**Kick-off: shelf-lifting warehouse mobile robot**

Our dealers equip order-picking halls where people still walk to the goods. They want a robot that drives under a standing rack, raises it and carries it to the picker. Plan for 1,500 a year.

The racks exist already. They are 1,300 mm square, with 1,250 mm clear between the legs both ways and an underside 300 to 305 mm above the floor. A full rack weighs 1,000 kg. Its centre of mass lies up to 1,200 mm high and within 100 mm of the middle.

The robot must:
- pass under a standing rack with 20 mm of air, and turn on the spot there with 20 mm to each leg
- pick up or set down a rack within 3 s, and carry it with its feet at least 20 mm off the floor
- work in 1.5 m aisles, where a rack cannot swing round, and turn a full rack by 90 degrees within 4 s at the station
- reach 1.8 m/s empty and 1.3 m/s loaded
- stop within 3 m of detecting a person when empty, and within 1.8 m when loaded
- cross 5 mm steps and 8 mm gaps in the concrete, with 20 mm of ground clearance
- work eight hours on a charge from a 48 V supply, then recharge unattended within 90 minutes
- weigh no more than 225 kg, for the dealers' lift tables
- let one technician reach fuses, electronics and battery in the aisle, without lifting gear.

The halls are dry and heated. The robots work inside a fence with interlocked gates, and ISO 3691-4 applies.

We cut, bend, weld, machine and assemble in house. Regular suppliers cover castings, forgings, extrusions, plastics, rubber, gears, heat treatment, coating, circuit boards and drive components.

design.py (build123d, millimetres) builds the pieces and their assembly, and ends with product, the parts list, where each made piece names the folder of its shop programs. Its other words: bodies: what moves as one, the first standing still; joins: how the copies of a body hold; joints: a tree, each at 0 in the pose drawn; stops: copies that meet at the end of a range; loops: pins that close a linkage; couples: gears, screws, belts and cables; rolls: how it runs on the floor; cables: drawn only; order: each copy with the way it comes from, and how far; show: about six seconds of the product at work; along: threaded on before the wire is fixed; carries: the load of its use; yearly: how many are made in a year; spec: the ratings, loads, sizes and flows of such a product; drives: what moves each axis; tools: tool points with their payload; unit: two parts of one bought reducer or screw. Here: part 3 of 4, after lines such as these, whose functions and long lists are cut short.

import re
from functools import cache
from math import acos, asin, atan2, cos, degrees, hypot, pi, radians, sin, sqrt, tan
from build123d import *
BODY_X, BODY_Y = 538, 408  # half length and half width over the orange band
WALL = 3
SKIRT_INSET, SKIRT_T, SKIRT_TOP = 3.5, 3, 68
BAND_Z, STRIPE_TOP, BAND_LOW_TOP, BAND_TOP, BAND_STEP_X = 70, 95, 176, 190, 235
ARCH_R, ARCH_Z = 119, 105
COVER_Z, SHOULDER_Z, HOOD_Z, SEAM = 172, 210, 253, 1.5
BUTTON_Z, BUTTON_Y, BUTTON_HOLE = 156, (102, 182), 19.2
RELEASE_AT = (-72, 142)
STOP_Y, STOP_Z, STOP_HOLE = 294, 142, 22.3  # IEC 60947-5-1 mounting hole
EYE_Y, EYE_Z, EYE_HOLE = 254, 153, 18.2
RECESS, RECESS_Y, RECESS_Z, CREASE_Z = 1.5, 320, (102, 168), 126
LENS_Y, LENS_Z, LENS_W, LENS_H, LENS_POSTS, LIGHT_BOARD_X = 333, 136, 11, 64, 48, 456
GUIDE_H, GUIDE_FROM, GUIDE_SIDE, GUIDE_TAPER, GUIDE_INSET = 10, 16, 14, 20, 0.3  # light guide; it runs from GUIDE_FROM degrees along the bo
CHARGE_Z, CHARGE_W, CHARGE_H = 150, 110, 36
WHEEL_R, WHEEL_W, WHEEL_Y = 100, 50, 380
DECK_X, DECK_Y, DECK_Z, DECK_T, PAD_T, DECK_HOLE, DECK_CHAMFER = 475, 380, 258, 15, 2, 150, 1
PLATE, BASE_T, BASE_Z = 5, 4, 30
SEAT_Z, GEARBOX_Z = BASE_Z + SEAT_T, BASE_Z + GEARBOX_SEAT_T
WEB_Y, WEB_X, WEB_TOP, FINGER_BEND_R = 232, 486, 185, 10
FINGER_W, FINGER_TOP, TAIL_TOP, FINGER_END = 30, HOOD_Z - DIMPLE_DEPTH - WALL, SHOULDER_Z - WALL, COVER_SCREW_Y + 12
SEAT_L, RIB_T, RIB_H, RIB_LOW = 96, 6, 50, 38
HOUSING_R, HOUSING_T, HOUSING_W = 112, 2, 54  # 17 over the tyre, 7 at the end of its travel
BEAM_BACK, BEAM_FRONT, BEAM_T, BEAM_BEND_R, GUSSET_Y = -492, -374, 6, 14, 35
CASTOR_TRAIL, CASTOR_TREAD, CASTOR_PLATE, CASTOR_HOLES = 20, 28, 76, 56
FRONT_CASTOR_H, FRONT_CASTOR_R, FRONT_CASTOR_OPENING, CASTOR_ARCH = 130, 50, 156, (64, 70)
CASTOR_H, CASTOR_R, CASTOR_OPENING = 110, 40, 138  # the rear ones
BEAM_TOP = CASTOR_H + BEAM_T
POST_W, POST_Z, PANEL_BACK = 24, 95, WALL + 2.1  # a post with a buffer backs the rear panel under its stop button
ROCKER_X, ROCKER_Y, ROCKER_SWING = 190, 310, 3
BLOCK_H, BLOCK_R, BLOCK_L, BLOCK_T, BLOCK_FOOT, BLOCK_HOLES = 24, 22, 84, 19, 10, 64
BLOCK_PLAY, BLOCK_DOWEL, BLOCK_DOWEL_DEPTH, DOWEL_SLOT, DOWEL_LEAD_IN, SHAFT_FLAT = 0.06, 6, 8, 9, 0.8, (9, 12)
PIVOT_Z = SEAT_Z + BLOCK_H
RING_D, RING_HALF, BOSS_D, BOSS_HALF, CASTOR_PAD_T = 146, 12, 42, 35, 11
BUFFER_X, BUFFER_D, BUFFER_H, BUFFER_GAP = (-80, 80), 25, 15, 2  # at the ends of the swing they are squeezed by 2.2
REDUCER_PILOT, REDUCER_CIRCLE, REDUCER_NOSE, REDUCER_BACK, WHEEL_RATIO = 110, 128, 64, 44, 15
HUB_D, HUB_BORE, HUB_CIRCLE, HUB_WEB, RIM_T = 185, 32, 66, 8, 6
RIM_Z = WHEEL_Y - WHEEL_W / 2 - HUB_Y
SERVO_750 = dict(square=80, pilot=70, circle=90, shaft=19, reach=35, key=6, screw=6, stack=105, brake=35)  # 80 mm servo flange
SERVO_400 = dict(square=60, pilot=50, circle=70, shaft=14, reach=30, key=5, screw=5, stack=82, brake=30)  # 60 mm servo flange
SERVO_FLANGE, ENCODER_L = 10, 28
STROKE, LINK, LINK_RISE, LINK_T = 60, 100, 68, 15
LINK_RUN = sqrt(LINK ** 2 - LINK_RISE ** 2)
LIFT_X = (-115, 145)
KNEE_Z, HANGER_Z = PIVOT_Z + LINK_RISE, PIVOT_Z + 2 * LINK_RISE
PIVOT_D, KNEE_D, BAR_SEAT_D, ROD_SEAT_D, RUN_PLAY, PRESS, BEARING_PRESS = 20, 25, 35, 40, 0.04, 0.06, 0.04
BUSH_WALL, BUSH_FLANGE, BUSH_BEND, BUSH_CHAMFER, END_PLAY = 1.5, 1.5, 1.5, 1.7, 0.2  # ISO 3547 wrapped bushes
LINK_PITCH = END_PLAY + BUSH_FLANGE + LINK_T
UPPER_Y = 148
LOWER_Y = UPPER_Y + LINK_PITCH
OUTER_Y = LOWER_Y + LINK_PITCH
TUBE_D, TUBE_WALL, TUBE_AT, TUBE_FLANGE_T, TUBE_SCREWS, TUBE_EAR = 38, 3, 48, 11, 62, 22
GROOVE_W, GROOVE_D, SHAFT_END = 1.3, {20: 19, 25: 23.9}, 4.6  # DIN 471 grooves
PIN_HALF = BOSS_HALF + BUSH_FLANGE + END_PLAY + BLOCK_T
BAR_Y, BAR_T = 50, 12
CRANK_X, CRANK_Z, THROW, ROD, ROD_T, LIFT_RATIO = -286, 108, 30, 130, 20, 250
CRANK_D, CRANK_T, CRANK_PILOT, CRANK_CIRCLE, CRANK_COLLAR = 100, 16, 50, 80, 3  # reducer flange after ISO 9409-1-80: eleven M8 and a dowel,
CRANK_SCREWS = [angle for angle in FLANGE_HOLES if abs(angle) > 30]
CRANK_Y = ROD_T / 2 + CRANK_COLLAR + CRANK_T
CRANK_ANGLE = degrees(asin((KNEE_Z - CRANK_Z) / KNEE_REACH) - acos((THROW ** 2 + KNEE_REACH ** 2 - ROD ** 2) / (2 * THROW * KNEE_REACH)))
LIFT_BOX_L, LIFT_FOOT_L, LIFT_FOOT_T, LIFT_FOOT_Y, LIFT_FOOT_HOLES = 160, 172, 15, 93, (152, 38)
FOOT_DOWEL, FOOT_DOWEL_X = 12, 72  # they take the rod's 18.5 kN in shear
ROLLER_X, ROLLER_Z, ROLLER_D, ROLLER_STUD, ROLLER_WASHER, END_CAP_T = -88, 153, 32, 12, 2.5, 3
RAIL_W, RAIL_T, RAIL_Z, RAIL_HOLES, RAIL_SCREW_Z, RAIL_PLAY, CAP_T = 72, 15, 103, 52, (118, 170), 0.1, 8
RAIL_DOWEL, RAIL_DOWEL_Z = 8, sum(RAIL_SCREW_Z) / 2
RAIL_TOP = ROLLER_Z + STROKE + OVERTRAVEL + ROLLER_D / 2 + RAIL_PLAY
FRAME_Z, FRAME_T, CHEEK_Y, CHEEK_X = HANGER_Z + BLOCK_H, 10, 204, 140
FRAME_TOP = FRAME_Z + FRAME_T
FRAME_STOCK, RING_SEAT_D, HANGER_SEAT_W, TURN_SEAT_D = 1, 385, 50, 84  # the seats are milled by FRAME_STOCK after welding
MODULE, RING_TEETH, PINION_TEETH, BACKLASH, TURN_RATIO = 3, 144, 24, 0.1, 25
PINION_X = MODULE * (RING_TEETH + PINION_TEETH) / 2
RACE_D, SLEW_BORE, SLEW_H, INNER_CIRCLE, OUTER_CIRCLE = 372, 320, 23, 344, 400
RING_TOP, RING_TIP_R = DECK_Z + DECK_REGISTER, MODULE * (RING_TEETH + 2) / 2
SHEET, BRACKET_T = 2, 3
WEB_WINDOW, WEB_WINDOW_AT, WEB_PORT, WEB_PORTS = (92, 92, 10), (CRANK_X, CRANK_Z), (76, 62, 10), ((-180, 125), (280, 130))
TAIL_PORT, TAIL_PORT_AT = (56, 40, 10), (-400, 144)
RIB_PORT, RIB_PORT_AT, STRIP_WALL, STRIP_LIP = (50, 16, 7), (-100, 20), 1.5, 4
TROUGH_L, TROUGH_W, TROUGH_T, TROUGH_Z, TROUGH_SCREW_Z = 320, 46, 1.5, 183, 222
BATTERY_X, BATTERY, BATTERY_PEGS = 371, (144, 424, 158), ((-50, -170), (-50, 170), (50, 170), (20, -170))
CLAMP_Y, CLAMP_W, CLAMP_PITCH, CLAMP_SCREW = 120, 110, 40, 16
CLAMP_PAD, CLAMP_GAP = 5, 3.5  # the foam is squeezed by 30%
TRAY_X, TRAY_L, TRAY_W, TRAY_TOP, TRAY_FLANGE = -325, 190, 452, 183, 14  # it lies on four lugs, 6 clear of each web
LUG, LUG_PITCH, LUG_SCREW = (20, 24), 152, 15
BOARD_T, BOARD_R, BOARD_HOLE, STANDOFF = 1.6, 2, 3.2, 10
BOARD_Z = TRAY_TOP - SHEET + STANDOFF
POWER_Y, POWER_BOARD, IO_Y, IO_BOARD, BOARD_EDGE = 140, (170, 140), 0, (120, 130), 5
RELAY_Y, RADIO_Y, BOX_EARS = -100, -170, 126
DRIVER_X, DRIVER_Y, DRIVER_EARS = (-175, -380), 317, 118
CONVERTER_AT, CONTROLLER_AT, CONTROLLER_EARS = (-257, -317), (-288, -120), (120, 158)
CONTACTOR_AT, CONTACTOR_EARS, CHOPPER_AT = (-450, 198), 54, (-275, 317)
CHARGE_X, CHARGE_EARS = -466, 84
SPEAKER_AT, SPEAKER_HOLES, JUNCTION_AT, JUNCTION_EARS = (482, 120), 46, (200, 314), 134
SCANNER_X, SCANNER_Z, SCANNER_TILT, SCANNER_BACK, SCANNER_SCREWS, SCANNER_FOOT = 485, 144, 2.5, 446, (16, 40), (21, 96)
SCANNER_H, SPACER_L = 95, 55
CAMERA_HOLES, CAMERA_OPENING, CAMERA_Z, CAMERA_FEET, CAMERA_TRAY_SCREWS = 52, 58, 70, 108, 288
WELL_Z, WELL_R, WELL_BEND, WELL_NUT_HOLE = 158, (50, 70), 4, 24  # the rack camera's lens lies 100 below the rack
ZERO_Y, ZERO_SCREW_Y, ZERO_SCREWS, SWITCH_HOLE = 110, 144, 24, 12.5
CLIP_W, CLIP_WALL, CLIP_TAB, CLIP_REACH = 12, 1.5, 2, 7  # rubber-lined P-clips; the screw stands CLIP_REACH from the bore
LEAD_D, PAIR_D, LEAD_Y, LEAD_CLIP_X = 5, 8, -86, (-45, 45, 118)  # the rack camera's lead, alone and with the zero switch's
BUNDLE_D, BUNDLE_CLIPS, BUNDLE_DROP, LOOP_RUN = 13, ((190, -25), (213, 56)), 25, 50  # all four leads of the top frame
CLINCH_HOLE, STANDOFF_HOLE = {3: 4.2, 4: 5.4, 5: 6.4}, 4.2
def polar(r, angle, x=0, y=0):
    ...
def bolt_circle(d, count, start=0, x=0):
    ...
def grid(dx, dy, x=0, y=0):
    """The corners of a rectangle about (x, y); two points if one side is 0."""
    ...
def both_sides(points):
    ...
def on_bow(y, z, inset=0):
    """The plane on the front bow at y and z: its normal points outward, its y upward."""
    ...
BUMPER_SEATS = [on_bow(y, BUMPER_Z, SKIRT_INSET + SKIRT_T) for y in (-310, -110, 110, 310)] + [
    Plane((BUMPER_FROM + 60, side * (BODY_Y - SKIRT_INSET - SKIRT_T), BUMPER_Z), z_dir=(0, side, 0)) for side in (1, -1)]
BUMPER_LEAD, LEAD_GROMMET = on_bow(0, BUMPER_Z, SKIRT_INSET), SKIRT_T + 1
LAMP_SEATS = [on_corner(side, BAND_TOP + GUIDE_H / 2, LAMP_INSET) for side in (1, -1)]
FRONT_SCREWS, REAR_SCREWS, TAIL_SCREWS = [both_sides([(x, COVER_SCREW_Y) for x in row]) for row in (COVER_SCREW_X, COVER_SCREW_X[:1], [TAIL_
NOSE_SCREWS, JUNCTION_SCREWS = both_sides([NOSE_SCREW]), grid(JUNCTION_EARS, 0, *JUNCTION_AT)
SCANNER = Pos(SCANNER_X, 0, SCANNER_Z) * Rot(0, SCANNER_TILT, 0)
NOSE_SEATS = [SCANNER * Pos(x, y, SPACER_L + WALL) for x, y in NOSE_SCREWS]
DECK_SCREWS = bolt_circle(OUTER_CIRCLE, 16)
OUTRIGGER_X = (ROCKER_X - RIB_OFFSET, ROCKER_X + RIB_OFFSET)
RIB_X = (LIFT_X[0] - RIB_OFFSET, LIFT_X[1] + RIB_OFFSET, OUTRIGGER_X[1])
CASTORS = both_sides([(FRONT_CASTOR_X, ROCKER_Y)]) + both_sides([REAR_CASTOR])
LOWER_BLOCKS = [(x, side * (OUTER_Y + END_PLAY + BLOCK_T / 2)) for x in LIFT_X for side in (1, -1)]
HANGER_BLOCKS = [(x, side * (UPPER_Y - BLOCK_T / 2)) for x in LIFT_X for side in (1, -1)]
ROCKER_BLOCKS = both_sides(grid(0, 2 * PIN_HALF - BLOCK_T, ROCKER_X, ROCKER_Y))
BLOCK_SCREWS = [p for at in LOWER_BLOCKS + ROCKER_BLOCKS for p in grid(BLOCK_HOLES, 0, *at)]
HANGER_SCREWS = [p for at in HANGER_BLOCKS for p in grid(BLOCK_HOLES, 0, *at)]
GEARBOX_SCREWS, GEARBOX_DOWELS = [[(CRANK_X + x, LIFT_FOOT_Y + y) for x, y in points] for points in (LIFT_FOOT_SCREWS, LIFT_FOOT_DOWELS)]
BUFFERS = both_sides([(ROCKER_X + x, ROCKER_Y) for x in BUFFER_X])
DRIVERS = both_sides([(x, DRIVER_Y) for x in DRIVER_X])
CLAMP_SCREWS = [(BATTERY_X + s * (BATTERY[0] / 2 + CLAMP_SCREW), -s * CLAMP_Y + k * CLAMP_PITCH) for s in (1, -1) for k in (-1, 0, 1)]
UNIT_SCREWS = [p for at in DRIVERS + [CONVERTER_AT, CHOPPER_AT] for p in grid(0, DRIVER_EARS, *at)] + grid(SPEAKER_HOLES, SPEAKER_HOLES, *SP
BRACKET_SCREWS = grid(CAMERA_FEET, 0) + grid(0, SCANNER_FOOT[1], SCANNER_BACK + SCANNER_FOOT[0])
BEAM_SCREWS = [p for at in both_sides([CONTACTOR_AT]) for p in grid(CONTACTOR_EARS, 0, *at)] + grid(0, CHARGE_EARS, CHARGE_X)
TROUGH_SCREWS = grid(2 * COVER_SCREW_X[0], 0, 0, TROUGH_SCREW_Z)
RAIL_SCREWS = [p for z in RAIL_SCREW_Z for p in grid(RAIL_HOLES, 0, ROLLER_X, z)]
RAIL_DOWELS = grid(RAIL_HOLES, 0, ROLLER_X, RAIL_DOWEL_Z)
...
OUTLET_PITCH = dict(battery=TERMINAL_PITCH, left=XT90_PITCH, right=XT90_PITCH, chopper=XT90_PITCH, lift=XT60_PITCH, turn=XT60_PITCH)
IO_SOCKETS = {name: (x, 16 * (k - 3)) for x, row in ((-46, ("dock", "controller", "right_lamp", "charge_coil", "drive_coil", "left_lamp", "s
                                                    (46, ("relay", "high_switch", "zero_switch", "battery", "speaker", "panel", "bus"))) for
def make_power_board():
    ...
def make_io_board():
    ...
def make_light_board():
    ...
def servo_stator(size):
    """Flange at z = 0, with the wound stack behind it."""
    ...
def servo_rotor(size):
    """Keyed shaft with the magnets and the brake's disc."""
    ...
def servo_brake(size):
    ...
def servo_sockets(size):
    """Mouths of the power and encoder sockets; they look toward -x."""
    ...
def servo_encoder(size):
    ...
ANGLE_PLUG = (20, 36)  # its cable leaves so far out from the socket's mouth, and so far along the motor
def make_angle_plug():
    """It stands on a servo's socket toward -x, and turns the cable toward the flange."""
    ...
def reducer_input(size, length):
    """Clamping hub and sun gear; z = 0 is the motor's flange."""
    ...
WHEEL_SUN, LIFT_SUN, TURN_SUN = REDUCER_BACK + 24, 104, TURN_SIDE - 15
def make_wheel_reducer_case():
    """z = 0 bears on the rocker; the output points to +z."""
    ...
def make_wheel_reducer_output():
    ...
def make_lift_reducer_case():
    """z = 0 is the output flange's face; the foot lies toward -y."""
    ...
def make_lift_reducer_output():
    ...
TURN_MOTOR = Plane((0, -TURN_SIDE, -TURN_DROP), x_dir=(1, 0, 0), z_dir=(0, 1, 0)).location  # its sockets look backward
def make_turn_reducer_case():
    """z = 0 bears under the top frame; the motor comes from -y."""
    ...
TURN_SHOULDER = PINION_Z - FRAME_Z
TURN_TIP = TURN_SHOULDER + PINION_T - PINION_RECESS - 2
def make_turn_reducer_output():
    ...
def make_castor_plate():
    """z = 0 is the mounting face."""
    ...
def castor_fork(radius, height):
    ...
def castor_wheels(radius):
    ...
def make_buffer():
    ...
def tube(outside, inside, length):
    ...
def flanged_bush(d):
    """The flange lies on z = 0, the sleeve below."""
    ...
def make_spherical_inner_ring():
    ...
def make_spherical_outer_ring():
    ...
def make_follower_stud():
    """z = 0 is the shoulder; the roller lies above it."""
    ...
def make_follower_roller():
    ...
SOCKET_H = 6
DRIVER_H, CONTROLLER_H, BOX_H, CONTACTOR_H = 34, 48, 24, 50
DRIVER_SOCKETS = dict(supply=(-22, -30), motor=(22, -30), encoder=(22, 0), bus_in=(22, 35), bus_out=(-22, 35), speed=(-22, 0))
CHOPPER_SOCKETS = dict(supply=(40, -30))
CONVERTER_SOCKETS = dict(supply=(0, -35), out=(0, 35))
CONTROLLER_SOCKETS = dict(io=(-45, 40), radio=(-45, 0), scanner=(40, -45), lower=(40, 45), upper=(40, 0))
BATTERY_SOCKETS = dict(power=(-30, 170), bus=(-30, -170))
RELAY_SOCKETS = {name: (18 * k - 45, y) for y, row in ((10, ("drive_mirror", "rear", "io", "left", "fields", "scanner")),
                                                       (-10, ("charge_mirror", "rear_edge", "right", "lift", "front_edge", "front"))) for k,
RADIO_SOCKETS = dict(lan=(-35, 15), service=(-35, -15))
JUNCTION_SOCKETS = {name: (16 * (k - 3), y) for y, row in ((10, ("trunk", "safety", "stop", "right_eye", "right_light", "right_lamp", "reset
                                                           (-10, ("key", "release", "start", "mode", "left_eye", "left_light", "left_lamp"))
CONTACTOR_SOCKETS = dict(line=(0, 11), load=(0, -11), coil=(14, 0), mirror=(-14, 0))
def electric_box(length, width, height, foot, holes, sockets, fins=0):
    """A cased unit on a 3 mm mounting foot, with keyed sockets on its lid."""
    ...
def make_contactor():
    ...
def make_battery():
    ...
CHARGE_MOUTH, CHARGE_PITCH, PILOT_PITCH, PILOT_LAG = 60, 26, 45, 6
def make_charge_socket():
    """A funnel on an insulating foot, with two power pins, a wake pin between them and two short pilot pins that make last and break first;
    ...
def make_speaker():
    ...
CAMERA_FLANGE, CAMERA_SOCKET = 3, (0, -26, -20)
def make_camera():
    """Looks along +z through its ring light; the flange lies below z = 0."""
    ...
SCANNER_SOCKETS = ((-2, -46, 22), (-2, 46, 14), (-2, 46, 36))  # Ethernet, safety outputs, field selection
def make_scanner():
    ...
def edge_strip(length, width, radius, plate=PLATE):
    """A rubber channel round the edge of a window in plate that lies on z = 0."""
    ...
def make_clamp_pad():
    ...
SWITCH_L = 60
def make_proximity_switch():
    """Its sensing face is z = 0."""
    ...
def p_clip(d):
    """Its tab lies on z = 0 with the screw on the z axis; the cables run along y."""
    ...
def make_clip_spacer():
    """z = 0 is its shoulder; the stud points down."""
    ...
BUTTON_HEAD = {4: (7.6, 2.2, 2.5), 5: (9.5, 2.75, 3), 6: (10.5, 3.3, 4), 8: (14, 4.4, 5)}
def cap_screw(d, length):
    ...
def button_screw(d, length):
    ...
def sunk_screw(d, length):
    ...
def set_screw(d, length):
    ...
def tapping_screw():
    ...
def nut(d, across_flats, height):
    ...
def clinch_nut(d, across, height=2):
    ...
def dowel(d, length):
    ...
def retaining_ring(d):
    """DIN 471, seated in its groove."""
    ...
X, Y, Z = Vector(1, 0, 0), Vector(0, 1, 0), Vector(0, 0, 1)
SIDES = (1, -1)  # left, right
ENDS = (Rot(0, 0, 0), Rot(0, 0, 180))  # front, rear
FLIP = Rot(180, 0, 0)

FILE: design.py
def pointing(origin, z, x=None):
    return Plane(origin, x_dir=x, z_dir=z).location


def outward(side, x, y, z):
    """A piece's z points out to that side."""
    return pointing((x, side * y, z), side * Y, X)


def upright(x, y, z):
    """A piece drawn flat stands up: its y points upward and its z to the right."""
    return pointing((x, y, z), -Y, X)


def slab(side, x, y, z, thickness):
    """The same for a plate that lies between y and y + thickness on that side."""
    return upright(x, max(side * y, side * (y + thickness)), z)


def spots(z, points, *frames):
    return [frame * Pos(x, y, z) for frame in frames or [Pos()] for x, y in points]


def axis_of(place):
    return place.z_axis.direction


CROSS_RIBS = [pointing((x - RIB_T / 2, 0, BASE_Z), X, Y) for x in RIB_X]
OUTRIGGERS = [pointing((x - side * RIB_T / 2, 0, BASE_Z), side * X, side * Y) for side in SIDES for x in OUTRIGGER_X]
ROCKERS = [upright(ROCKER_X, side * ROCKER_Y, PIVOT_Z) for side in SIDES]
WHEEL_REDUCERS = [outward(side, 0, ROCKER_Y + RING_HALF, WHEEL_R) for side in SIDES]
HUBS = [place * Pos(0, 0, REDUCER_NOSE) for place in WHEEL_REDUCERS]
LIFT_REDUCER = upright(CRANK_X, CRANK_Y, CRANK_Z)
CRANK = LIFT_REDUCER * Rot(0, 0, CRANK_ANGLE)
CRANK_PIN = CRANK * Pos(THROW, 0, CRANK_Y)
KNEES = [Vector(x - LINK_RUN, 0, KNEE_Z) for x in LIFT_X]
CONNECTING_ROD = pointing(CRANK_PIN.position, -Y, KNEES[0] - CRANK_PIN.position)
TURN_REDUCER = Pos(PINION_X, 0, FRAME_Z)
TURN_OUTPUT = TURN_REDUCER * Rot(0, 0, 180 / PINION_TEETH)
SERVOS = [place * Pos(0, 0, -REDUCER_BACK) for place in WHEEL_REDUCERS] + [LIFT_REDUCER * Pos(0, 0, -LIFT_BOX_L) * Rot(0, 0, -90)]
TURN_SERVO = TURN_REDUCER * TURN_MOTOR
# The four lower links, then the four upper ones: rear left, rear right, front left, front right. Their z points inward.
LINKS = [pointing((x, side * y, z), -side * Y, (-LINK_RUN, 0, KNEE_Z - z)) for y, z in ((OUTER_Y, PIVOT_Z), (LOWER_Y, HANGER_Z)) for x in LIFT_X for side in SIDES]
REAR_LINKS, FRONT_LINKS = LINKS[0:2] + LINKS[4:6], LINKS[2:4] + LINKS[6:8]
TUBE_FLANGES = [link * Pos(TUBE_AT, 0, LINK_T) for link in FRONT_LINKS]
PIVOT_BUSHES = [link * Pos(0, 0, LINK_T) for link in LINKS] + [rocker * turn * Pos(0, 0, BOSS_HALF) for rocker in ROCKERS for turn in (Pos(), FLIP)]
PIVOT_RINGS = [link * FLIP * Pos(0, 0, -LINK_PITCH - GROOVE_W if k < 4 else END_PLAY) for k, link in enumerate(LINKS)] + [
    rocker * turn * Pos(0, 0, PIN_HALF + END_PLAY) for rocker in ROCKERS for turn in (Pos(), FLIP)]
KNEE_RINGS = [link * FLIP * Pos(LINK, 0, END_PLAY) for link in LINKS[:4]]
PIVOT_BLOCKS = [upright(x, y, PIVOT_Z) for x, y in LOWER_BLOCKS + ROCKER_BLOCKS]
UPPER_SHAFTS = [pointing((x, 0, HANGER_Z), way * Y, way * X) for x, way in zip(LIFT_X, (-1, 1))]  # their flats and set screws look away from the middle
HANGERS = [Pos(0, y) * shaft for shaft in UPPER_SHAFTS for _, y in HANGER_BLOCKS[:2]]
HANGER_RINGS = [outward(side, x, UPPER_Y - BLOCK_T, HANGER_Z) * FLIP for x in LIFT_X for side in SIDES]
SET_SCREWS = [block * Rot(-90, 0, 0) * Pos(0, 0, (PIVOT_D - RUN_PLAY) / 2 + 12) for block in PIVOT_BLOCKS] + [block * Rot(0, 90, 0) * Pos(0, 0, SHAFT_FLAT[0] + 12) for block in HANGERS]
FOLLOWERS = [outward(side, ROLLER_X, CHEEK_Y + FRAME_T, ROLLER_Z) for side in SIDES]
CASTOR_TOPS = spots(FRONT_CASTOR_H, CASTORS[:2]) + spots(CASTOR_H, CASTORS[2:])
CASTOR_AXLES = [upright(x - CASTOR_TRAIL, y, FRONT_CASTOR_R if x > 0 else CASTOR_R) for x, y in CASTORS]
TRAY_LUGS = [pointing((x, side * WEB_Y, TRAY_TOP - SHEET - PLATE), Z, -side * X) for side in SIDES for x, _ in grid(LUG_PITCH, 0, TRAY_X)]
TRAY = Pos(TRAY_X, 0, TRAY_TOP)
DRIVER_PLACES = spots(BASE_Z, DRIVERS)  # left wheel, lift, right wheel, turntable
CONVERTER, CONTROLLER, SPEAKER, CHOPPER, BATTERY_PLACE = spots(BASE_Z, [CONVERTER_AT, CONTROLLER_AT, SPEAKER_AT, CHOPPER_AT, (BATTERY_X, 0)])
JUNCTION = Pos(*JUNCTION_AT, HOOD_Z - WALL) * FLIP
BATTERY_CLAMPS = [BATTERY_PLACE * end * Pos(BATTERY[0] / 2, -CLAMP_Y) for end in ENDS]
RELAY, RADIO = spots(0, [(0, RELAY_Y), (0, RADIO_Y)], TRAY)
POWER, IO = spots(BOARD_Z, [(TRAY_X, POWER_Y), (TRAY_X, IO_Y)])
CONTACTORS = spots(BEAM_TOP, both_sides([CONTACTOR_AT]))  # drives, charging
CHARGE = Pos(CHARGE_X, 0, BEAM_TOP)
CAMERAS = [Pos(0, 0, CAMERA_Z) * Rot(180, 0, -90), Pos(0, 0, WELL_Z + SHEET + CAMERA_FLANGE) * Rot(0, 0, -90)]  # floor, rack
SWITCH_GAP = 2
SWITCHES = [pointing((x, -OUTER_Y - END_PLAY - SHAFT_END - SWITCH_GAP, z), Y, X) for x, z in LIFT_SWITCHES] + [Pos(0, -ZERO_Y, DECK_Z - BUTTON_HEAD[6][1] - SWITCH_GAP)]
ZERO_PLATE = ENDS[1] * Pos(0, ZERO_Y, FRAME_TOP + SHEET)
SWITCH_NUTS = [pointing((x, -WEB_Y - PLATE, z), -Y, Z) for x, z in LIFT_SWITCHES] + [ZERO_PLATE * Pos(0, 0, ZERO_PLATE_T), ZERO_PLATE * FLIP]
TURN_PLUGS = [TURN_SERVO * Pos(*at) for at in servo_sockets(SERVO_400)]
LEAD_CLIPS = [pointing((*at, z), -Z, -Y) for at, z in zip(LEAD_SCREWS, (FRAME_TOP, FRAME_TOP, FRAME_Z - FRAME_STOCK))]  # two under the camera tray, one under the frame

CLIP_SPACERS = [place * FLIP for place in spots(FRAME_Z - FRAME_STOCK, BUNDLE_SCREWS)]
LOOP_CLIPS = [spacer * Pos(0, 0, BUNDLE_DROP) for spacer in CLIP_SPACERS] + [pointing((*LOOP_SCREW, BASE_Z), Z, -X)]
GUIDES = [end * Pos(0, 0, BAND_TOP + GUIDE_H / 2) * turn for end in ENDS for turn in (Pos(), FLIP)]
LENSES = [Pos(), Pos(0, 0, 2 * LENS_Z) * FLIP]
LIGHT_BOARDS = [pointing((LIGHT_BOARD_X - BOARD_T, side * LENS_Y, LENS_Z), X, Z) for side in SIDES]
LAMPS = [end * seat.location for end in ENDS for seat in LAMP_SEATS]
BUMPER_SCREWS = [end * seat.location * FLIP for end in ENDS for seat in BUMPER_SEATS]
STOPS = [end * on_bow(-STOP_Y, STOP_Z, RECESS).location for end in ENDS]
PANEL_POST = ENDS[1] * on_bow(-STOP_Y, POST_Z, PANEL_BACK + BUFFER_H + RIB_T).location
EYES = [on_bow(side * EYE_Y, EYE_Z, RECESS).location for side in SIDES]
RESET, KEY_SWITCH, START, SELECTOR = [on_bow(y, BUTTON_Z).location for y in (-BUTTON_Y[1], -BUTTON_Y[0], *BUTTON_Y)]
SERVICE_PORT = ENDS[1] * KEY_SWITCH
RELEASE = on_bow(*RELEASE_AT).location
BUTTONS = [RESET, KEY_SWITCH, START, SELECTOR, RELEASE, SERVICE_PORT]
COVER_SEATS = spots(FINGER_TOP + WALL, FRONT_SCREWS) + spots(FINGER_TOP + WALL, REAR_SCREWS, ENDS[1]) + spots(SHOULDER_Z, TAIL_SCREWS, ENDS[1]) + NOSE_SEATS
BEHIND_PANEL = FLIP * Pos(0, 0, WALL + 0.1)

if __name__ == "__main__":
    def each(piece, places, offset=Pos()):
        return [place * offset * piece for place in places]

    assembly = Compound(children=[
        Pos(0, 0, BASE_Z - BASE_T) * make_base_plate(),  # Base plate-1
        Pos(0, WEB_Y, 0) * make_left_web(),  # Left web-1
        Pos(0, -WEB_Y, 0) * make_right_web(),  # Right web-1
        *each(make_cross_rib(), CROSS_RIBS),  # Cross rib
        *each(make_outrigger(), OUTRIGGERS),  # Outrigger
        Pos() * make_castor_beam(),  # Castor beam-1
        *each(make_beam_gusset(), [slab(side, 0, GUSSET_Y - PLATE / 2, 0, PLATE) for side in SIDES]),  # Beam gusset
        *each(make_lift_seat(), [pointing((x, side * WEB_Y, BASE_Z), Z, -side * X) for x in LIFT_X for side in SIDES]),  # Lift seat
        *each(make_rocker_seat(), [pointing((ROCKER_X, side * (WEB_Y + PLATE), BASE_Z), Z, side * X) for side in SIDES]),  # Rocker seat
        Pos(CRANK_X, LIFT_FOOT_Y, BASE_Z) * make_gearbox_seat(),  # Gearbox seat-1
        *each(make_tray_lug(), TRAY_LUGS),  # Tray lug
        PANEL_POST * make_panel_post(),  # Panel post-1
        *each(make_skirt(), ENDS),  # Skirt
        *each(make_wheel_housing(), [slab(side, 0, BODY_Y - SKIRT_INSET - HOUSING_W, ARCH_Z, HOUSING_W) for side in SIDES]),  # Wheel housing
        *each(edge_strip(*WEB_WINDOW), [outward(side, WEB_WINDOW_AT[0], WEB_Y, WEB_WINDOW_AT[1]) for side in SIDES]),  # Window strip
        *each(edge_strip(*WEB_PORT), [outward(side, x, WEB_Y, z) for side in SIDES for x, z in WEB_PORTS]),  # Port strip
        *each(edge_strip(*TAIL_PORT), [outward(side, TAIL_PORT_AT[0], WEB_Y, TAIL_PORT_AT[1]) for side in SIDES]),  # Tail strip
        *each(edge_strip(*RIB_PORT, RIB_T), CROSS_RIBS, Pos(*RIB_PORT_AT)),  # Rib strip
        *each(make_cable_trough(), [end * Pos(0, WEB_Y + PLATE) for end in ENDS]),  # Cable trough
        *each(cap_screw(4, 6), [outward(side, x, WEB_Y + PLATE + TROUGH_T, z) for side in SIDES for x, z in TROUGH_SCREWS]),  # Trough screw
        *each(make_bumper(), ENDS),  # Bumper
        *each(cap_screw(4, 8), BUMPER_SCREWS),  # Bumper screw
        *each(make_castor_plate(), CASTOR_TOPS[:2]),  # Castor plate
        *each(castor_fork(FRONT_CASTOR_R, FRONT_CASTOR_H), CASTOR_TOPS[:2]),  # Castor fork
        *each(castor_wheels(FRONT_CASTOR_R), CASTOR_AXLES[:2]),  # Castor wheels
        *each(make_castor_plate(), CASTOR_TOPS[2:]),  # Rear castor plate
        *each(castor_fork(CASTOR_R, CASTOR_H), CASTOR_TOPS[2:]),  # Rear castor fork
        *each(castor_wheels(CASTOR_R), CASTOR_AXLES[2:]),  # Rear castor wheels
        *each(cap_screw(8, 20), spots(CASTOR_PAD_T, grid(CASTOR_HOLES, CASTOR_HOLES), *CASTOR_TOPS[:2])),  # Front castor screw
        *each(cap_screw(8, 16), spots(BEAM_TOP, REAR_CASTOR_SCREWS)),  # Rear castor screw
        *each(make_buffer(), spots(BASE_Z, BUFFERS)),  # Rocker buffer
        PANEL_POST * Pos(0, 0, RIB_T) * make_buffer(),  # Panel buffer-1

        *each(make_rocker(), ROCKERS),  # Rocker
        *each(make_rocker_pin(), ROCKERS),  # Rocker pin
        *each(make_pivot_block(), PIVOT_BLOCKS),  # Pivot block
        *each(cap_screw(8, 20), spots(SEAT_Z + BLOCK_FOOT, BLOCK_SCREWS)),  # Block screw
        *each(set_screw(6, 12), SET_SCREWS),  # Shaft set screw
        *each(flanged_bush(PIVOT_D), PIVOT_BUSHES),  # Pivot bush
        *each(retaining_ring(PIVOT_D), PIVOT_RINGS + HANGER_RINGS),  # Pivot circlip
        *each(make_wheel_reducer_case(), WHEEL_REDUCERS),  # Wheel reducer case
        *each(make_wheel_reducer_output(), WHEEL_REDUCERS),  # Wheel reducer output
        *each(reducer_input(SERVO_750, WHEEL_SUN), SERVOS[:2]),  # Wheel reducer input
        *each(cap_screw(8, 25), spots(10, REDUCER_SCREWS, *WHEEL_REDUCERS)),  # Reducer screw
        *each(servo_stator(SERVO_750), SERVOS),  # Servo stator
        *each(servo_rotor(SERVO_750), SERVOS),  # Servo rotor
        *each(servo_brake(SERVO_750), SERVOS),  # Servo brake
        *each(servo_encoder(SERVO_750), SERVOS),  # Servo encoder
        *each(cap_screw(6, 20), [p * FLIP for p in spots(-SERVO_FLANGE, bolt_circle(SERVO_750["circle"], 4, 45), *SERVOS)]),  # Servo screw
        *each(make_wheel_hub(), HUBS),  # Wheel hub
        *each(make_tyre(), HUBS, Pos(0, 0, RIM_Z + WHEEL_W / 2)),  # Tyre
        *each(cap_screw(8, 20), spots(HUB_WEB, WHEEL_SCREWS, *HUBS)),  # Wheel screw

        LIFT_REDUCER * make_lift_reducer_case(),  # Lift reducer case-1
        CRANK * make_lift_reducer_output(),  # Lift reducer output-1
        SERVOS[2] * reducer_input(SERVO_750, LIFT_SUN),  # Lift reducer input-1
        *each(cap_screw(10, 25), spots(GEARBOX_Z + LIFT_FOOT_T, GEARBOX_SCREWS)),  # Lift reducer screw
        *each(dowel(FOOT_DOWEL, 24), spots(BASE_Z, GEARBOX_DOWELS)),  # Lift reducer dowel
        CRANK * make_crank(),  # Crank-1
        CRANK * Pos(*CRANK_DOWEL, -FLANGE_DOWEL_DEPTH) * dowel(8, 20),  # Crank dowel-1
        *each(cap_screw(8, 20), spots(CRANK_T - CRANK_BORE[1], [polar(CRANK_CIRCLE / 2, a) for a in CRANK_SCREWS], CRANK)),  # Crank screw
        CRANK_PIN * make_spherical_inner_ring(),  # Rod bearing inner ring-1
        CRANK_PIN * make_spherical_outer_ring(),  # Rod bearing outer ring-1
        CRANK_PIN * Pos(0, 0, ROD_T / 2) * make_crank_cap(),  # Crank cap-1
        CRANK_PIN * Pos(0, 0, ROD_T / 2 + END_CAP_T) * cap_screw(8, 16),  # Crank cap screw-1
        CONNECTING_ROD * Pos(0, 0, -ROD_T / 2) * make_connecting_rod(),  # Connecting rod-1
        CONNECTING_ROD * Pos(ROD, 0, -ROD_T / 2) * tube(ROD_BAR["bores"][1], ROD_SEAT_D, ROD_T),  # Rod bush-1
        *each(make_link(), REAR_LINKS),  # Link
        *each(make_tube_link(), FRONT_LINKS),  # Tube link
        FRONT_LINKS[0] * Pos(TUBE_AT, 0, OUTER_Y) * make_lower_tube(),  # Lower tube-1
        FRONT_LINKS[2] * Pos(TUBE_AT, 0, LOWER_Y) * make_upper_tube(),  # Upper tube-1
        *each(make_tube_flange(), TUBE_FLANGES),  # Tube flange
        *each(cap_screw(10, 25), spots(0, TUBE_LINK_BAR["ears"], *FRONT_LINKS), FLIP),  # Tube screw
        *each(flanged_bush(KNEE_D), LINKS, Pos(LINK, 0, LINK_T)),  # Knee bush
        *each(retaining_ring(KNEE_D), KNEE_RINGS),  # Knee circlip
        *each(make_knee_shaft(), [upright(*knee) for knee in KNEES]),  # Knee shaft
        *each(make_middle_bar(), [pointing(KNEES[0] + Y * side * (BAR_Y + BAR_T), -side * Y, X) for side in SIDES]),  # Middle bar
        *each(make_lower_shaft(), [upright(x, 0, PIVOT_Z) for x in LIFT_X]),  # Lower shaft
        *each(make_upper_shaft(), UPPER_SHAFTS),  # Upper shaft
        *each(make_hanger_block(), HANGERS),  # Hanger block
        *each(dowel(BLOCK_DOWEL, 16), spots(FRAME_Z - BLOCK_DOWEL_DEPTH, HANGER_BLOCKS)),  # Hanger dowel
        *each(button_screw(8, 16), spots(FRAME_TOP - HANGER_COUNTERBORE[1], HANGER_SCREWS)),  # Hanger screw
        Pos(0, 0, FRAME_Z) * make_top_frame(),  # Top frame-1
        Pos(PINION_X, 0, FRAME_TOP + FRAME_STOCK) * Rot(0, 0, -90) * make_pinion_guard(),  # Pinion guard-1
        *each(make_cheek(), [slab(side, 0, CHEEK_Y, 0, FRAME_T) for side in SIDES]),  # Cheek
        *each(make_follower_stud(), FOLLOWERS),  # Follower stud
        *each(make_follower_roller(), FOLLOWERS),  # Follower roller
        *each(tube(24, 13, ROLLER_WASHER), FOLLOWERS, FLIP * Pos(0, 0, FRAME_T)),  # Follower washer
        *each(nut(12, 18, 6), FOLLOWERS, FLIP * Pos(0, 0, FRAME_T + ROLLER_WASHER)),  # Follower nut
        *each(make_guide_rail(), [slab(side, ROLLER_X, WEB_Y - RAIL_T, ROLLER_Z, RAIL_T) for side in SIDES]),  # Guide rail
        *each(cap_screw(8, 16), [outward(side, x, WEB_Y + PLATE, z) for side in SIDES for x, z in RAIL_SCREWS]),  # Rail screw
        *each(dowel(RAIL_DOWEL, 20), [outward(side, x, WEB_Y - RAIL_T, z) for side in SIDES for x, z in RAIL_DOWELS]),  # Rail dowel
        *each(make_rail_cap(), spots(RAIL_TOP, both_sides([(ROLLER_X, WEB_Y - RAIL_T / 2)]))),  # Rail cap
        *each(cap_screw(6, 16), spots(RAIL_TOP + CAP_T, both_sides(grid(RAIL_HOLES, 0, ROLLER_X, WEB_Y - RAIL_T / 2)))),  # Rail cap screw

        Pos(0, 0, FRAME_TOP) * make_slewing_inner_ring(),  # Slewing inner ring-1
        Pos(0, 0, RING_TOP - SLEW_H) * make_slewing_gear_ring(),  # Slewing gear ring-1
        *each(dowel(8, 20), spots(FRAME_TOP - DOWEL_SEAT, SLEW_DOWELS)),  # Slewing dowel
        *each(cap_screw(8, 25), spots(FRAME_TOP + SLEW_H - 8.5, SLEW_SCREWS)),  # Slewing screw
        TURN_REDUCER * make_turn_reducer_case(),  # Turn reducer case-1
        TURN_OUTPUT * make_turn_reducer_output(),  # Turn reducer output-1
        TURN_SERVO * reducer_input(SERVO_400, TURN_SUN),  # Turn reducer input-1
        *each(sunk_screw(6, 20), spots(FRAME_TOP + FRAME_STOCK - 0.03, TURN_SCREWS)),  # Turn reducer screw
        TURN_SERVO * servo_stator(SERVO_400),  # Turn servo stator-1
        TURN_SERVO * servo_rotor(SERVO_400),  # Turn servo rotor-1
        TURN_SERVO * servo_brake(SERVO_400),  # Turn servo brake-1
        TURN_SERVO * servo_encoder(SERVO_400),  # Turn servo encoder-1
        *each(make_angle_plug(), TURN_PLUGS),  # Angle plug
        *each(cap_screw(5, 20), [p * FLIP for p in spots(-SERVO_FLANGE, bolt_circle(SERVO_400["circle"], 4, 45), TURN_SERVO)]),  # Turn servo screw
        TURN_OUTPUT * Pos(0, 0, TURN_SHOULDER) * make_pinion(),  # Pinion-1
        TURN_OUTPUT * Pos(0, 0, TURN_TIP + 0.5) * make_pinion_cap(),  # Pinion cap-1
        TURN_OUTPUT * Pos(0, 0, TURN_TIP + 0.5 + END_CAP_T) * button_screw(6, 12),  # Pinion screw-1
        Pos(0, 0, DECK_Z) * make_deck(),  # Deck-1
        *each(make_grip_pad(), [end * Pos(0, 0, DECK_Z + DECK_T) * turn for end in ENDS for turn in (Pos(), Pos(0, 0, PAD_T) * FLIP)]),  # Grip pad
        *each(sunk_screw(8, 30), spots(DECK_Z + DECK_T - 0.04, DECK_SCREWS)),  # Deck screw
        Pos(0, -ZERO_Y, DECK_Z) * FLIP * button_screw(6, 12),  # Zero target screw-1

        BATTERY_PLACE * make_battery(),  # Battery-1
        *each(make_battery_clamp(), BATTERY_CLAMPS),  # Battery clamp
        *each(make_clamp_pad(), BATTERY_CLAMPS, Pos(-14, 0, BATTERY[2] + CLAMP_GAP)),  # Clamp pad
        *each(cap_screw(5, 8), spots(BASE_Z + BRACKET_T, CLAMP_SCREWS)),  # Battery clamp screw
        *each(electric_box(76, 104, DRIVER_H, (60, DRIVER_EARS + 12), grid(0, DRIVER_EARS), DRIVER_SOCKETS, 4), DRIVER_PLACES),  # Servo driver
        CONVERTER * electric_box(62, 104, DRIVER_H, (40, DRIVER_EARS + 12), grid(0, DRIVER_EARS), CONVERTER_SOCKETS, 4),  # Converter-1
        CONTROLLER * electric_box(140, 144, CONTROLLER_H, (136, CONTROLLER_EARS[1] + 12), grid(*CONTROLLER_EARS), CONTROLLER_SOCKETS, 6),  # Controller-1
        SPEAKER * make_speaker(),  # Speaker-1
        CHOPPER * electric_box(100, 104, BOX_H, (60, DRIVER_EARS + 12), grid(0, DRIVER_EARS), CHOPPER_SOCKETS, 2),  # Brake chopper-1
        *each(cap_screw(4, 8), spots(BASE_Z + 3, UNIT_SCREWS)),  # Unit screw
        *each(make_contactor(), CONTACTORS),  # Contactor
        CHARGE * make_charge_socket(),  # Charge socket-1
        *each(cap_screw(5, 10), spots(BEAM_TOP + 5, BEAM_SCREWS)),  # Beam screw
        TRAY * make_electronics_tray(),  # Electronics tray-1
        *each(button_screw(5, 10), spots(0, TRAY_SCREWS, TRAY)),  # Tray screw
        *each(clinch_nut(4, 7.9), spots(-SHEET, BOX_SCREWS, TRAY), FLIP),  # Box clinch nut
        *each(tube(STANDOFF_HOLE, 3, STANDOFF), spots(-SHEET, BOARD_SCREWS, TRAY)),  # Standoff
        POWER * make_power_board(),  # Power board-1
        IO * make_io_board(),  # IO board-1
        *each(cap_screw(3, 8), spots(BOARD_Z + BOARD_T - TRAY_TOP, BOARD_SCREWS, TRAY)),  # Board screw
        RELAY * electric_box(112, 44, BOX_H, (BOX_EARS + 12, 30), grid(BOX_EARS, 0), RELAY_SOCKETS),  # Safety relay-1
        RADIO * electric_box(112, 72, BOX_H, (BOX_EARS + 12, 30), grid(BOX_EARS, 0), RADIO_SOCKETS),  # Radio-1
        *each(cap_screw(4, 8), spots(3, BOX_SCREWS, TRAY)),  # Box screw
        Pos(0, 0, BASE_Z) * make_camera_bracket(),  # Camera bracket-1
        Pos(SCANNER_BACK, 0, BASE_Z) * make_scanner_bracket(),  # Scanner bracket-1
        *each(cap_screw(5, 8), spots(BASE_Z + BRACKET_T, BRACKET_SCREWS)),  # Bracket screw
        Pos(0, 0, WELL_Z) * make_camera_tray(),  # Camera tray-1
        *each(clinch_nut(3, 6.3, 1.5), spots(WELL_Z, CAMERA_SCREWS), FLIP),  # Camera clinch nut
        *each(cap_screw(4, 8), spots(FRAME_TOP + SHEET, FRAME_TAPS[4])),  # Camera tray screw
        *each(make_camera(), CAMERAS),  # Camera
        *each(cap_screw(3, 8), spots(CAMERA_Z + CAMERA_FLANGE, CAMERA_SCREWS) + spots(0, CAMERA_SCREWS, CAMERAS[1])),  # Camera screw
        SCANNER * make_scanner(),  # Scanner-1
        *each(cap_screw(4, 8), spots(-BRACKET_T, SCANNER_TAPS, SCANNER), FLIP),  # Scanner screw
        *each(nut(5, 10, SPACER_L), spots(0, NOSE_SCREWS, SCANNER)),  # Cover spacer
        *each(cap_screw(5, 10), spots(-BRACKET_T, NOSE_SCREWS, SCANNER), FLIP),  # Spacer screw
        SWITCHES[0] * make_proximity_switch(),  # Lift safety switch-1
        *each(make_proximity_switch(), SWITCHES[1:]),  # Proximity switch
        *each(nut(12, 18, 6), SWITCH_NUTS),  # Switch nut
        ZERO_PLATE * make_zero_switch_plate(),  # Zero switch plate-1
        *each(cap_screw(5, 12), spots(FRAME_TOP + SHEET + ZERO_PLATE_T, ZERO_TAPS)),  # Zero plate screw
        *each(clinch_nut(5, 8.7), spots(FRAME_TOP + SHEET, LEAD_SCREWS[:2])),  # Clip clinch nut
        LEAD_CLIPS[0] * p_clip(LEAD_D),  # Lead clip-1
        *each(p_clip(PAIR_D), LEAD_CLIPS[1:]),  # Pair clip
        *each(make_clip_spacer(), CLIP_SPACERS),  # Clip spacer
        *each(p_clip(BUNDLE_D), LOOP_CLIPS),  # Bundle clip

        *each(cap_screw(5, 8), LEAD_CLIPS + LOOP_CLIPS, Pos(0, 0, CLIP_TAB)),  # Clip screw

        ENDS[0] * make_front_cover(),  # Front cover-1
        ENDS[1] * make_rear_cover(),  # Rear cover-1
        ENDS[1] * make_rim_strip(),  # Rim strip-1
        JUNCTION * electric_box(120, 42, BOX_H, (JUNCTION_EARS + 12, 30), grid(JUNCTION_EARS, 0), JUNCTION_SOCKETS),  # Junction box-1
        *each(button_screw(4, 10), spots(HOOD_Z, JUNCTION_SCREWS)),  # Junction screw
        *each(nut(4, 7, 3.2), spots(3, grid(JUNCTION_EARS, 0), JUNCTION)),  # Junction nut
        *each(tube(10, 5.3, 1), COVER_SEATS),  # Cover washer
        *each(button_screw(5, 10), COVER_SEATS, Pos(0, 0, 1)),  # Cover screw
        *each(make_band(), ENDS),  # Band
        ENDS[0] * make_front_panel(),  # Front panel-1
        ENDS[1] * make_rear_panel(),  # Rear panel-1
        *each(make_light_guide(), GUIDES),  # Light guide
        *each(make_lamp(), GUIDES),  # Corner lamp
        *each(make_lens(), LENSES),  # Lens
        *each(make_light_board(), LIGHT_BOARDS),  # Light board
        *each(tapping_screw(), spots(0, grid(LENS_POSTS, 0), *LIGHT_BOARDS), FLIP),  # Light board screw
        *each(make_stop_switch(), STOPS),  # Stop switch
        *each(make_stop_head(), STOPS),  # Stop head
        *each(nut(22, 27, 4), STOPS, BEHIND_PANEL),  # Stop nut
        *each(make_optical_sensor(), EYES),  # Optical sensor
        *each(nut(18, 22, 3), EYES, BEHIND_PANEL),  # Sensor nut
        RESET * make_push_button(),  # Reset button-1
        KEY_SWITCH * make_key_switch(),  # Key switch-1
        START * make_push_button(),  # Start button-1
        SELECTOR * make_selector(),  # Mode selector-1
        RELEASE * make_release_button(),  # Release button-1
        SERVICE_PORT * make_service_port(),  # Service port-1
        *each(nut(19, 22, 3), BUTTONS, BEHIND_PANEL),  # Button nut
    ])


# ================================================================ Harness
def plug(place, at, way, body="chassis"):
    """Where a cable leaves a socket, and which way."""
    return body, (place * Pos(*at)).position, (place * Pos(way)).position - place.position


def lid_plugs(place, sockets, height):
    return {name: plug(place, (x, y, height), Z) for name, (x, y) in sockets.items()}


def poles(place, at, pitch, way):
    """The two poles of a socket that takes single cores."""
    return [plug(place, Vector(at) + side * Vector(pitch) / 2, way) for side in (-1, 1)]


CABLE_BEND, SMALL_PLUG = 3.5, 10  # diameters; length


def run(d, start, end, route):
    """Points along a cable from plug to plug. Each word of the route is a straight leg to the coordinates that it names; without a number, to the far plug's."""
    radius = CABLE_BEND * d
    lead_out = lambda at, way: [at] if max(map(abs, way)) > 0.999 else [at, at + way * (radius + SMALL_PLUG)]
    corners, tail = lead_out(*start[1:]), lead_out(*end[1:])[::-1]
    for word in route.split():
        corner = list(corners[-1])
        for axis, number in re.findall("([xyz])([^xyz]*)", word):
            k = "xyz".index(axis)
            corner[k] = float(number) if number else list(tail[0])[k]
        corners.append(Vector(corner))
    corners += tail
    points = [[start[0], corners[0], start[2]]]
    for a, b, c in zip(corners, corners[1:], corners[2:]):
        before, after = (b - a).normalized(), (c - b).normalized()
        leg = radius * tan(radians(before.get_angle(after)) / 2)
        points += [[start[0], b - before * leg, before], [start[0], b + after * leg, after]]
    return points + [[end[0], corners[-1], -end[2]]]


def cable(d, finish, start, end, route):
    return {"d": d, "finish": finish, "through": run(d, start, end, route)}


def clip_middle(clip, d):
    return (clip * Pos(d / 2 + CLIP_REACH, 0, d / 2 + CLIP_WALL)).position


def clipped(at, way, before=CLIP_W / 2, after=CLIP_W / 2):
    """A straight piece through a clip on the top frame."""
    return [["top frame", at - way * before, way], ["top frame", at + way * after, way]]


def frame_lead(d, start, route, first, rise):
    """The camera's or the zero switch's lead: from its first clip on it runs under the camera tray and the frame, and over the upper shaft."""
    near, far = [clip_middle(clip, PAIR_D) + Z * rise for clip in LEAD_CLIPS[1:]]
    entry = plug(Pos(), (LEAD_CLIP_X[first] - CLIP_W, LEAD_Y, near.Z), -X, "top frame")
    return run(d, start, entry, route) + clipped(near, X) + clipped(far, X, 2 * CLIP_W, LIFT_X[1] - far.X)


IN_BUNDLE = dict(motor=(0, -3), encoder=(3.5, 1.9), camera=(-1.2, 3.8), switch=(-4.3, 1))  # x and z in the upper clips


def loop_plug(name):
    """Where a lead leaves the clip on the base plate."""
    x, z = IN_BUNDLE[name]
    return plug(Pos(clip_middle(LOOP_CLIPS[2], BUNDLE_D)), (x, -CLIP_W / 2, -z), -Y)


def lift_cable(d, finish, lead, name, end, route):
    """From the top frame, in one tied bundle, through the rolling loop ahead of the linkage to the chassis. The loop opens from R75 to R105 over the stroke."""
    x, z = IN_BUNDLE[name]
    first, top = [clip_middle(clip, BUNDLE_D) + Vector(x, 0, z) for clip in LOOP_CLIPS[:2]]
    foot, reach = loop_plug(name)[1] + Y * CLIP_W / 2, CLIP_W / 2 + LOOP_RUN
    loop = [["top frame", (top + foot) / 2 + Y * (reach + (top - foot).Z / 2), -Z], ["chassis", foot + Y * reach, -Y]]
    return {"d": d, "finish": finish, "through": lead + clipped(first, Y) + clipped(top, Y, after=reach) + loop + run(d, loop_plug(name), end, route)}


def rocker_plug(start):
    """Where the bow ends; the left motor's power socket is its lower one, so its leads rise."""
    return plug(Pos(start[1]), (-66, 0, 15) if start[1].Y > 0 else (-60, 0, 0), -X)


def rocker_cable(d, finish, start, end, route):
    """From a wheel motor, in a bow that follows the rocker, to the chassis."""
    return {"d": d, "finish": finish, "through": [list(start)] + run(d, rocker_plug(start), end, route)}


RED, DARK, MOTOR, ENCODER, BUS, LAN, SIGNAL = "red rubber", "black rubber", "orange rubber", "green rubber", "#6a3d9a rubber", "blue rubber", "grey rubber"
power, io = lid_plugs(POWER, POWER_SOCKETS, BOARD_T), lid_plugs(IO, IO_SOCKETS, BOARD_T)
outlet = {name: poles(POWER, (x, OUTLET_MOUTH, BOARD_T + OUTLET_Z), X * OUTLET_PITCH[name], Y) for name, x in POWER_OUTLETS.items()}
contactor_pin, charge_pin = [poles(POWER, (*at, BOARD_T + TERMINAL_H), Y * TERMINAL_PITCH, -X) for at in POWER_TERMINALS.values()]
pole = poles(BATTERY_PLACE, (*BATTERY_SOCKETS["power"], BATTERY[2] + SOCKET_H), X * 12, Z)
inlet = {name: poles(place, (*DRIVER_SOCKETS["supply"], DRIVER_H + SOCKET_H), X * XT60_PITCH, Z) for name, place in zip(("left", "lift", "right", "turn"), DRIVER_PLACES)}
inlet["chopper"] = poles(CHOPPER, (*CHOPPER_SOCKETS["supply"], BOX_H + SOCKET_H), X * XT60_PITCH, Z)
left_driver, lift_driver, right_driver, turn_driver = [lid_plugs(place, DRIVER_SOCKETS, DRIVER_H + SOCKET_H) for place in DRIVER_PLACES]
drive_contactor, charge_contactor = [{name: plug(place, (*at, CONTACTOR_H + SOCKET_H), -X if name in ("line", "load") else Z) for name, at in CONTACTOR_SOCKETS.items()} for place in CONTACTORS]
battery = lid_plugs(BATTERY_PLACE, BATTERY_SOCKETS, BATTERY[2] + SOCKET_H)
converter = lid_plugs(CONVERTER, CONVERTER_SOCKETS, DRIVER_H + SOCKET_H)
controller = lid_plugs(CONTROLLER, CONTROLLER_SOCKETS, CONTROLLER_H + SOCKET_H)
relay, radio, junction = [lid_plugs(place, sockets, BOX_H + SOCKET_H) for place, sockets in ((RELAY, RELAY_SOCKETS), (RADIO, RADIO_SOCKETS), (JUNCTION, JUNCTION_SOCKETS))]
left_motor, right_motor, lift_motor = [[plug(place, at, -X, body) for at in servo_sockets(SERVO_750)] for place, body in zip(SERVOS, ("left rocker", "right rocker", "chassis"))]
turn_motor = [plug(place, (-ANGLE_PLUG[0], 0, ANGLE_PLUG[1]), Z, "top frame") for place in TURN_PLUGS]
dock = {name: plug(CHARGE, (15, y, CHARGE_Z - BEAM_TOP), X) for name, y in dict(plus=-CHARGE_PITCH / 2, minus=CHARGE_PITCH / 2, wake=0, pilot=-PILOT_PITCH / 2).items()}
camera = [plug(place, CAMERA_SOCKET, -Y, body) for place, body in zip(CAMERAS, ("chassis", "top frame"))]
switch = [plug(place, (0, 0, -SWITCH_L - 4), -Z, body) for place, body in zip(SWITCHES, ("chassis", "chassis", "top frame"))]
stop, button, lamp = [[plug(place, (0, 0, -depth), -Z) for place in places] for places, depth in ((STOPS, 28), (BUTTONS + EYES, 24), (LAMPS, 10))]
light = [plug(place, (0, 0, 0), -Z) for place in LIGHT_BOARDS]
edge = [plug(end * BUMPER_LEAD.location, (0, 0, -LEAD_GROMMET), -Z) for end in ENDS]
scanner, speaker = [plug(SCANNER, at, way) for at, way in zip(SCANNER_SOCKETS, (-Y, Y, Y))], plug(SPEAKER, (0, 0, 26), Z)

# Rails
#   48 V battery: 125 A fuse in the pack, 16 mm2 leads to a keyed 120 A plug on the power board. The key switch turns the pack on by a dry contact.
#     Wheels (2 x 18 A), turntable (10 A) and converter (4 A) may work together: 50 A, and 2 x 54 + 23 + 4 = 135 A for two seconds. The lift (18 A) works at a standstill.
#   48 V drives: through the drive contactor to a fuse, an outlet and two single 6 mm2 cores (50 A) each: wheels and chopper 40 A on XT90, lift 30 A and turntable 25 A on XT60.
#     Precharge is through a PTC limiter and two 100 V switches in series, one on each safety channel. The IO board measures the rail:
#     the contactor closes only on 95% of the pack's voltage within 1.5 s, and only if the rail had fallen after the last stop.
#     The chopper takes what braking returns (2.6 kJ, 75 A for 0.6 s at most) when the pack is full or the contactor is open.
#   48 V charge: 50 A in 10 mm2 from the dock's socket through the charge contactor to a 70 A fuse on the power board.
#     The contactor's coil is fed by the safety relay through the two pilot pins, which only the dock bridges; they part 6 mm before the power pins, and tell the IO board of the dock.
#     The wake pin feeds the converter through a fuse and a diode, so that a flat pack is charged too. Off the dock no pin bears the pack's voltage.
#   24 V, 10 A, on the same minus: converter, to the IO board and its three fuses: controller 3 A, brakes and drivers' logic 3 A, and 2 A for relay, coils, lamps and switches.
#   5 V, 0.5 A, and 3.3 V: made on the IO board.
# Loads
#   Each motor and its brake: the orange cable from its driver. Each encoder: the green cable to the same driver; it keeps its count without power.
#   Drivers: one violet daisy chain from the IO board with CAN, 24 V, quick stop, both safe-torque-off channels and the wheels' brake release.
#   Safety relay: takes the two outputs each of the scanner and of the lift safety switch (lift down), the stop buttons (two channels), the safety edges (8k2 loop),
#     both wheels' speed and both contactors' mirror contacts. It feeds the charge coil only at a standstill, and allows no travel until that contactor has opened.
#     Stop category 1: it calls a quick stop at 1.0 m/s2, and at standstill, or after 2.2 s, cuts torque, precharge and contactors, and the brakes close.
#     It chooses the scanner's field from the measured speed, by two antivalent pairs in a cable of their own. Each field holds the stop, 0.2 s of reaction and 10%:
#     0.4 m from the bumper up to 0.3 m/s, 1.1 m up to 0.9, 1.9 m up to 1.5 and 3.0 m up to 2.1.
#     It allows 2.1 m/s only with the lift down, else 1.5; backward, where only the safety edge guards, 0.05. The robot works inside a fence with interlocked gates.
#   Scanner, cameras and radio: blue hybrid Ethernet and 24 V cables from the controller. The service port hangs on the radio's switch.
#   Front stop button, buttons, optical sensors, lamps and light boards: the junction box in the front shell, and a multicore each to IO board and safety relay.
#   Rear lamps, proximity switches, speaker, contactor coils, pilot pins and precharge: a grey cable each to the IO board. There is no fan.
# The two multicores lie in a loop on the battery: the front shell is plugged in while it is held 300 up. The rear shell's leads lie in loops beside the tray, and follow it 300 back, where they are unplugged.
# Each cable runs straight for the length of its plug: 25 at the 48 V outlets and ring lugs, 20 on the drivers and the pack, 10 or more elsewhere.
CABLES = [
    cable(7, RED, pole[0], outlet["battery"][1], "z260 y262z x"),
    cable(7, DARK, pole[1], outlet["battery"][0], "z260 y270z x"),
    cable(7, RED, contactor_pin[0], drive_contactor["line"], "x-420 x-500z168 yz"),
    cable(7, RED, contactor_pin[1], drive_contactor["load"], "x-420 x-500z195 yz"),
    cable(6, RED, dock["plus"], charge_contactor["line"], "x-408 y-144 x-498 z106 y z"),
    cable(6, RED, charge_contactor["load"], charge_pin[0], "x-496 yz190 x-428z"),
    cable(6, DARK, dock["minus"], charge_pin[1], "x-408 y x-451 z"),
    cable(5, RED, outlet["left"][1], inlet["left"][1], "y z160 x"),
    cable(5, DARK, outlet["left"][0], inlet["left"][0], "y324 z154 y x"),
    cable(5, RED, outlet["right"][1], inlet["right"][1], "y258 z154 x-234 z190 y-246 x z109 y"),
    cable(5, DARK, outlet["right"][0], inlet["right"][0], "y264 z160 x-234 z196 y-216 x-270 y-252 x z109 y"),
    cable(5, RED, outlet["chopper"][1], inlet["chopper"][1], "y282 z157 x y246 z100 y"),
    cable(5, DARK, outlet["chopper"][0], inlet["chopper"][0], "y282 z160 y246 x z100 y"),
    cable(5, RED, outlet["lift"][1], inlet["lift"][1], "y282 z115 y246 x-438 y x"),
    cable(5, DARK, outlet["lift"][0], inlet["lift"][0], "y282 z109 y246 x-444 y x"),
    cable(5, RED, outlet["turn"][1], inlet["turn"][1], "y288 x-462 y252 z130 x y"),
    cable(5, DARK, outlet["turn"][0], inlet["turn"][0], "y282 x-450 y246 z130 x y"),
    rocker_cable(8, MOTOR, left_motor[0], left_driver["motor"], "x-138 z46 x-66 y222 x z118 y"),
    rocker_cable(5, ENCODER, left_motor[1], left_driver["encoder"], "x-144 z88 x-192 y216 x z125 y"),
    rocker_cable(8, MOTOR, right_motor[0], right_driver["motor"], "x-138 z46 x-66 y-222 x z118 y"),
    rocker_cable(5, ENCODER, right_motor[1], right_driver["encoder"], "x-132 y-84 x-174 y-124 z49 y-222 x-210 z115 y x"),
    cable(5, BUS, left_driver["bus_out"], lift_driver["bus_in"], "z109 x-252 z73 x-318 z109 x"),
    cable(5, BUS, turn_driver["bus_out"], right_driver["bus_in"], "z109 y-246 x y"),
    cable(8, MOTOR, lift_motor[0], lift_driver["motor"], "z208 y228 x y"),
    cable(5, ENCODER, lift_motor[1], lift_driver["encoder"], "z184 y384 x y"),
    lift_cable(7, MOTOR, [list(turn_motor[0])], "motor", turn_driver["motor"], "y30 x222y-50z47.5 y-96 x-210 y-222 x-306 z121 y x"),
    lift_cable(5, ENCODER, [list(turn_motor[1])], "encoder", turn_driver["encoder"], "y30 x231y-50z47.5 y-104 x-198 y-222 z124 x-312 y x"),
    lift_cable(5, LAN, frame_lead(5, camera[1], "x-90 z y", 0, 1.5), "camera", controller["upper"], "y30 x213y-50z47.5 y-88 x-210 z y-156 x z124 y"),
    lift_cable(3, SIGNAL, frame_lead(3, switch[2], "z168 y z", 1, -2.5), "switch", io["zero_switch"], "y30 x207y-50z47.5 y-82 x-198 z79 x-222 z172 y z226 x"),
    cable(6, RED, power["converter"], converter["supply"], "z240 y-72 x-390 z196 y-246 z130 x-306 y x"),
    cable(6, DARK, converter["out"], io["supply"], "z187 y-228 z232 x-324 y x"),
    cable(5, BUS, io["bus"], left_driver["bus_in"], "z229 x-222 z169 y222 x z133 y"),
    cable(5, BUS, lift_driver["bus_out"], turn_driver["bus_in"], "z136 y x"),
    cable(4, BUS, battery["bus"], io["battery"], "z232 y-246 z202 x-234 y z232 x"),
    cable(5, BUS, io["controller"], controller["io"], "z223 x-426 z163 y x"),
    cable(5, LAN, controller["radio"], radio["lan"], "z124 x-426 y-84 z175 y z241 x"),
    cable(5, LAN, camera[0], controller["lower"], "x-60 z54 y-112 x-96z47.5 x-188 z90 x z126 y"),
    cable(6, SIGNAL, junction["trunk"], io["panel"], "z187 x270 z235 y150 x324 z192 x390 y-42 x438 y210 x282 y258 x-228 y z235 x"),
    cable(3, SIGNAL, button[2], junction["start"], "z199 y174 x426 y354 x222 y x"),
    cable(3, SIGNAL, button[3], junction["mode"], "z199 y300 x444 y366 x y"),
    cable(3, SIGNAL, button[1], junction["key"], "z202 x450 z241 x330 y348 z217 x174 z193 x y"),
    cable(3, SIGNAL, button[0], junction["reset"], "z193 y-48 x414 z235 y72 x y282 z199 y"),
    cable(4, SIGNAL, lamp[1], junction["right_lamp"], "x324 y-330 z241 y228 x264 y z196 x"),
    cable(3, SIGNAL, button[6], junction["left_eye"], "z199 x432 y360 x y"),
    cable(4, SIGNAL, light[0], junction["left_light"], "x432 z190 y366 x y"),
    cable(4, SIGNAL, lamp[0], junction["left_lamp"], "x y"),
    cable(3, SIGNAL, button[7], junction["right_eye"], "z193 x420 z235 y78 x264 y282 x z199 y"),
    cable(4, SIGNAL, light[1], junction["right_light"], "x432 z199 y72 z229 x264 y288 x174 z193 y336 x y"),
    cable(5, LAN, scanner[0], controller["scanner"], "y-78 z130 y-228 x330 z190 x174 y-270 x z148 y"),
    cable(4, LAN, button[5], radio["service"], "y36 z187 x-408 y-240 z217 y-276 x z187 y-228 z238 y"),
    cable(5, SIGNAL, io["relay"], relay["io"], "z241 y x"),
    cable(4, SIGNAL, junction["safety"], relay["front"], "z193 y342 x198 z235 x276 y156 x324 z192 x396 y-30 x432 y0 x396 z226 x324 z196 y-246 x-228 y z238 x"),
    cable(4, SIGNAL, stop[1], relay["rear"], "x-324 z172 y342 z142 y222 x-426 z187 y84 x-396 y-54 z240 y x"),
    cable(4, SIGNAL, edge[0], relay["front_edge"], "x456 z100 y-222 x168 z190 y-264 x-246 y-210 x z238 y"),
    cable(4, SIGNAL, edge[1], relay["rear_edge"], "x-498 z121 y-72 x-432 z193 x z238 y"),
    cable(4, SIGNAL, io["drive_coil"], drive_contactor["coil"], "z220 x z166 y168 z196 y"),
    cable(4, SIGNAL, io["charge_coil"], charge_contactor["coil"], "z229 x-402 z199 y x"),
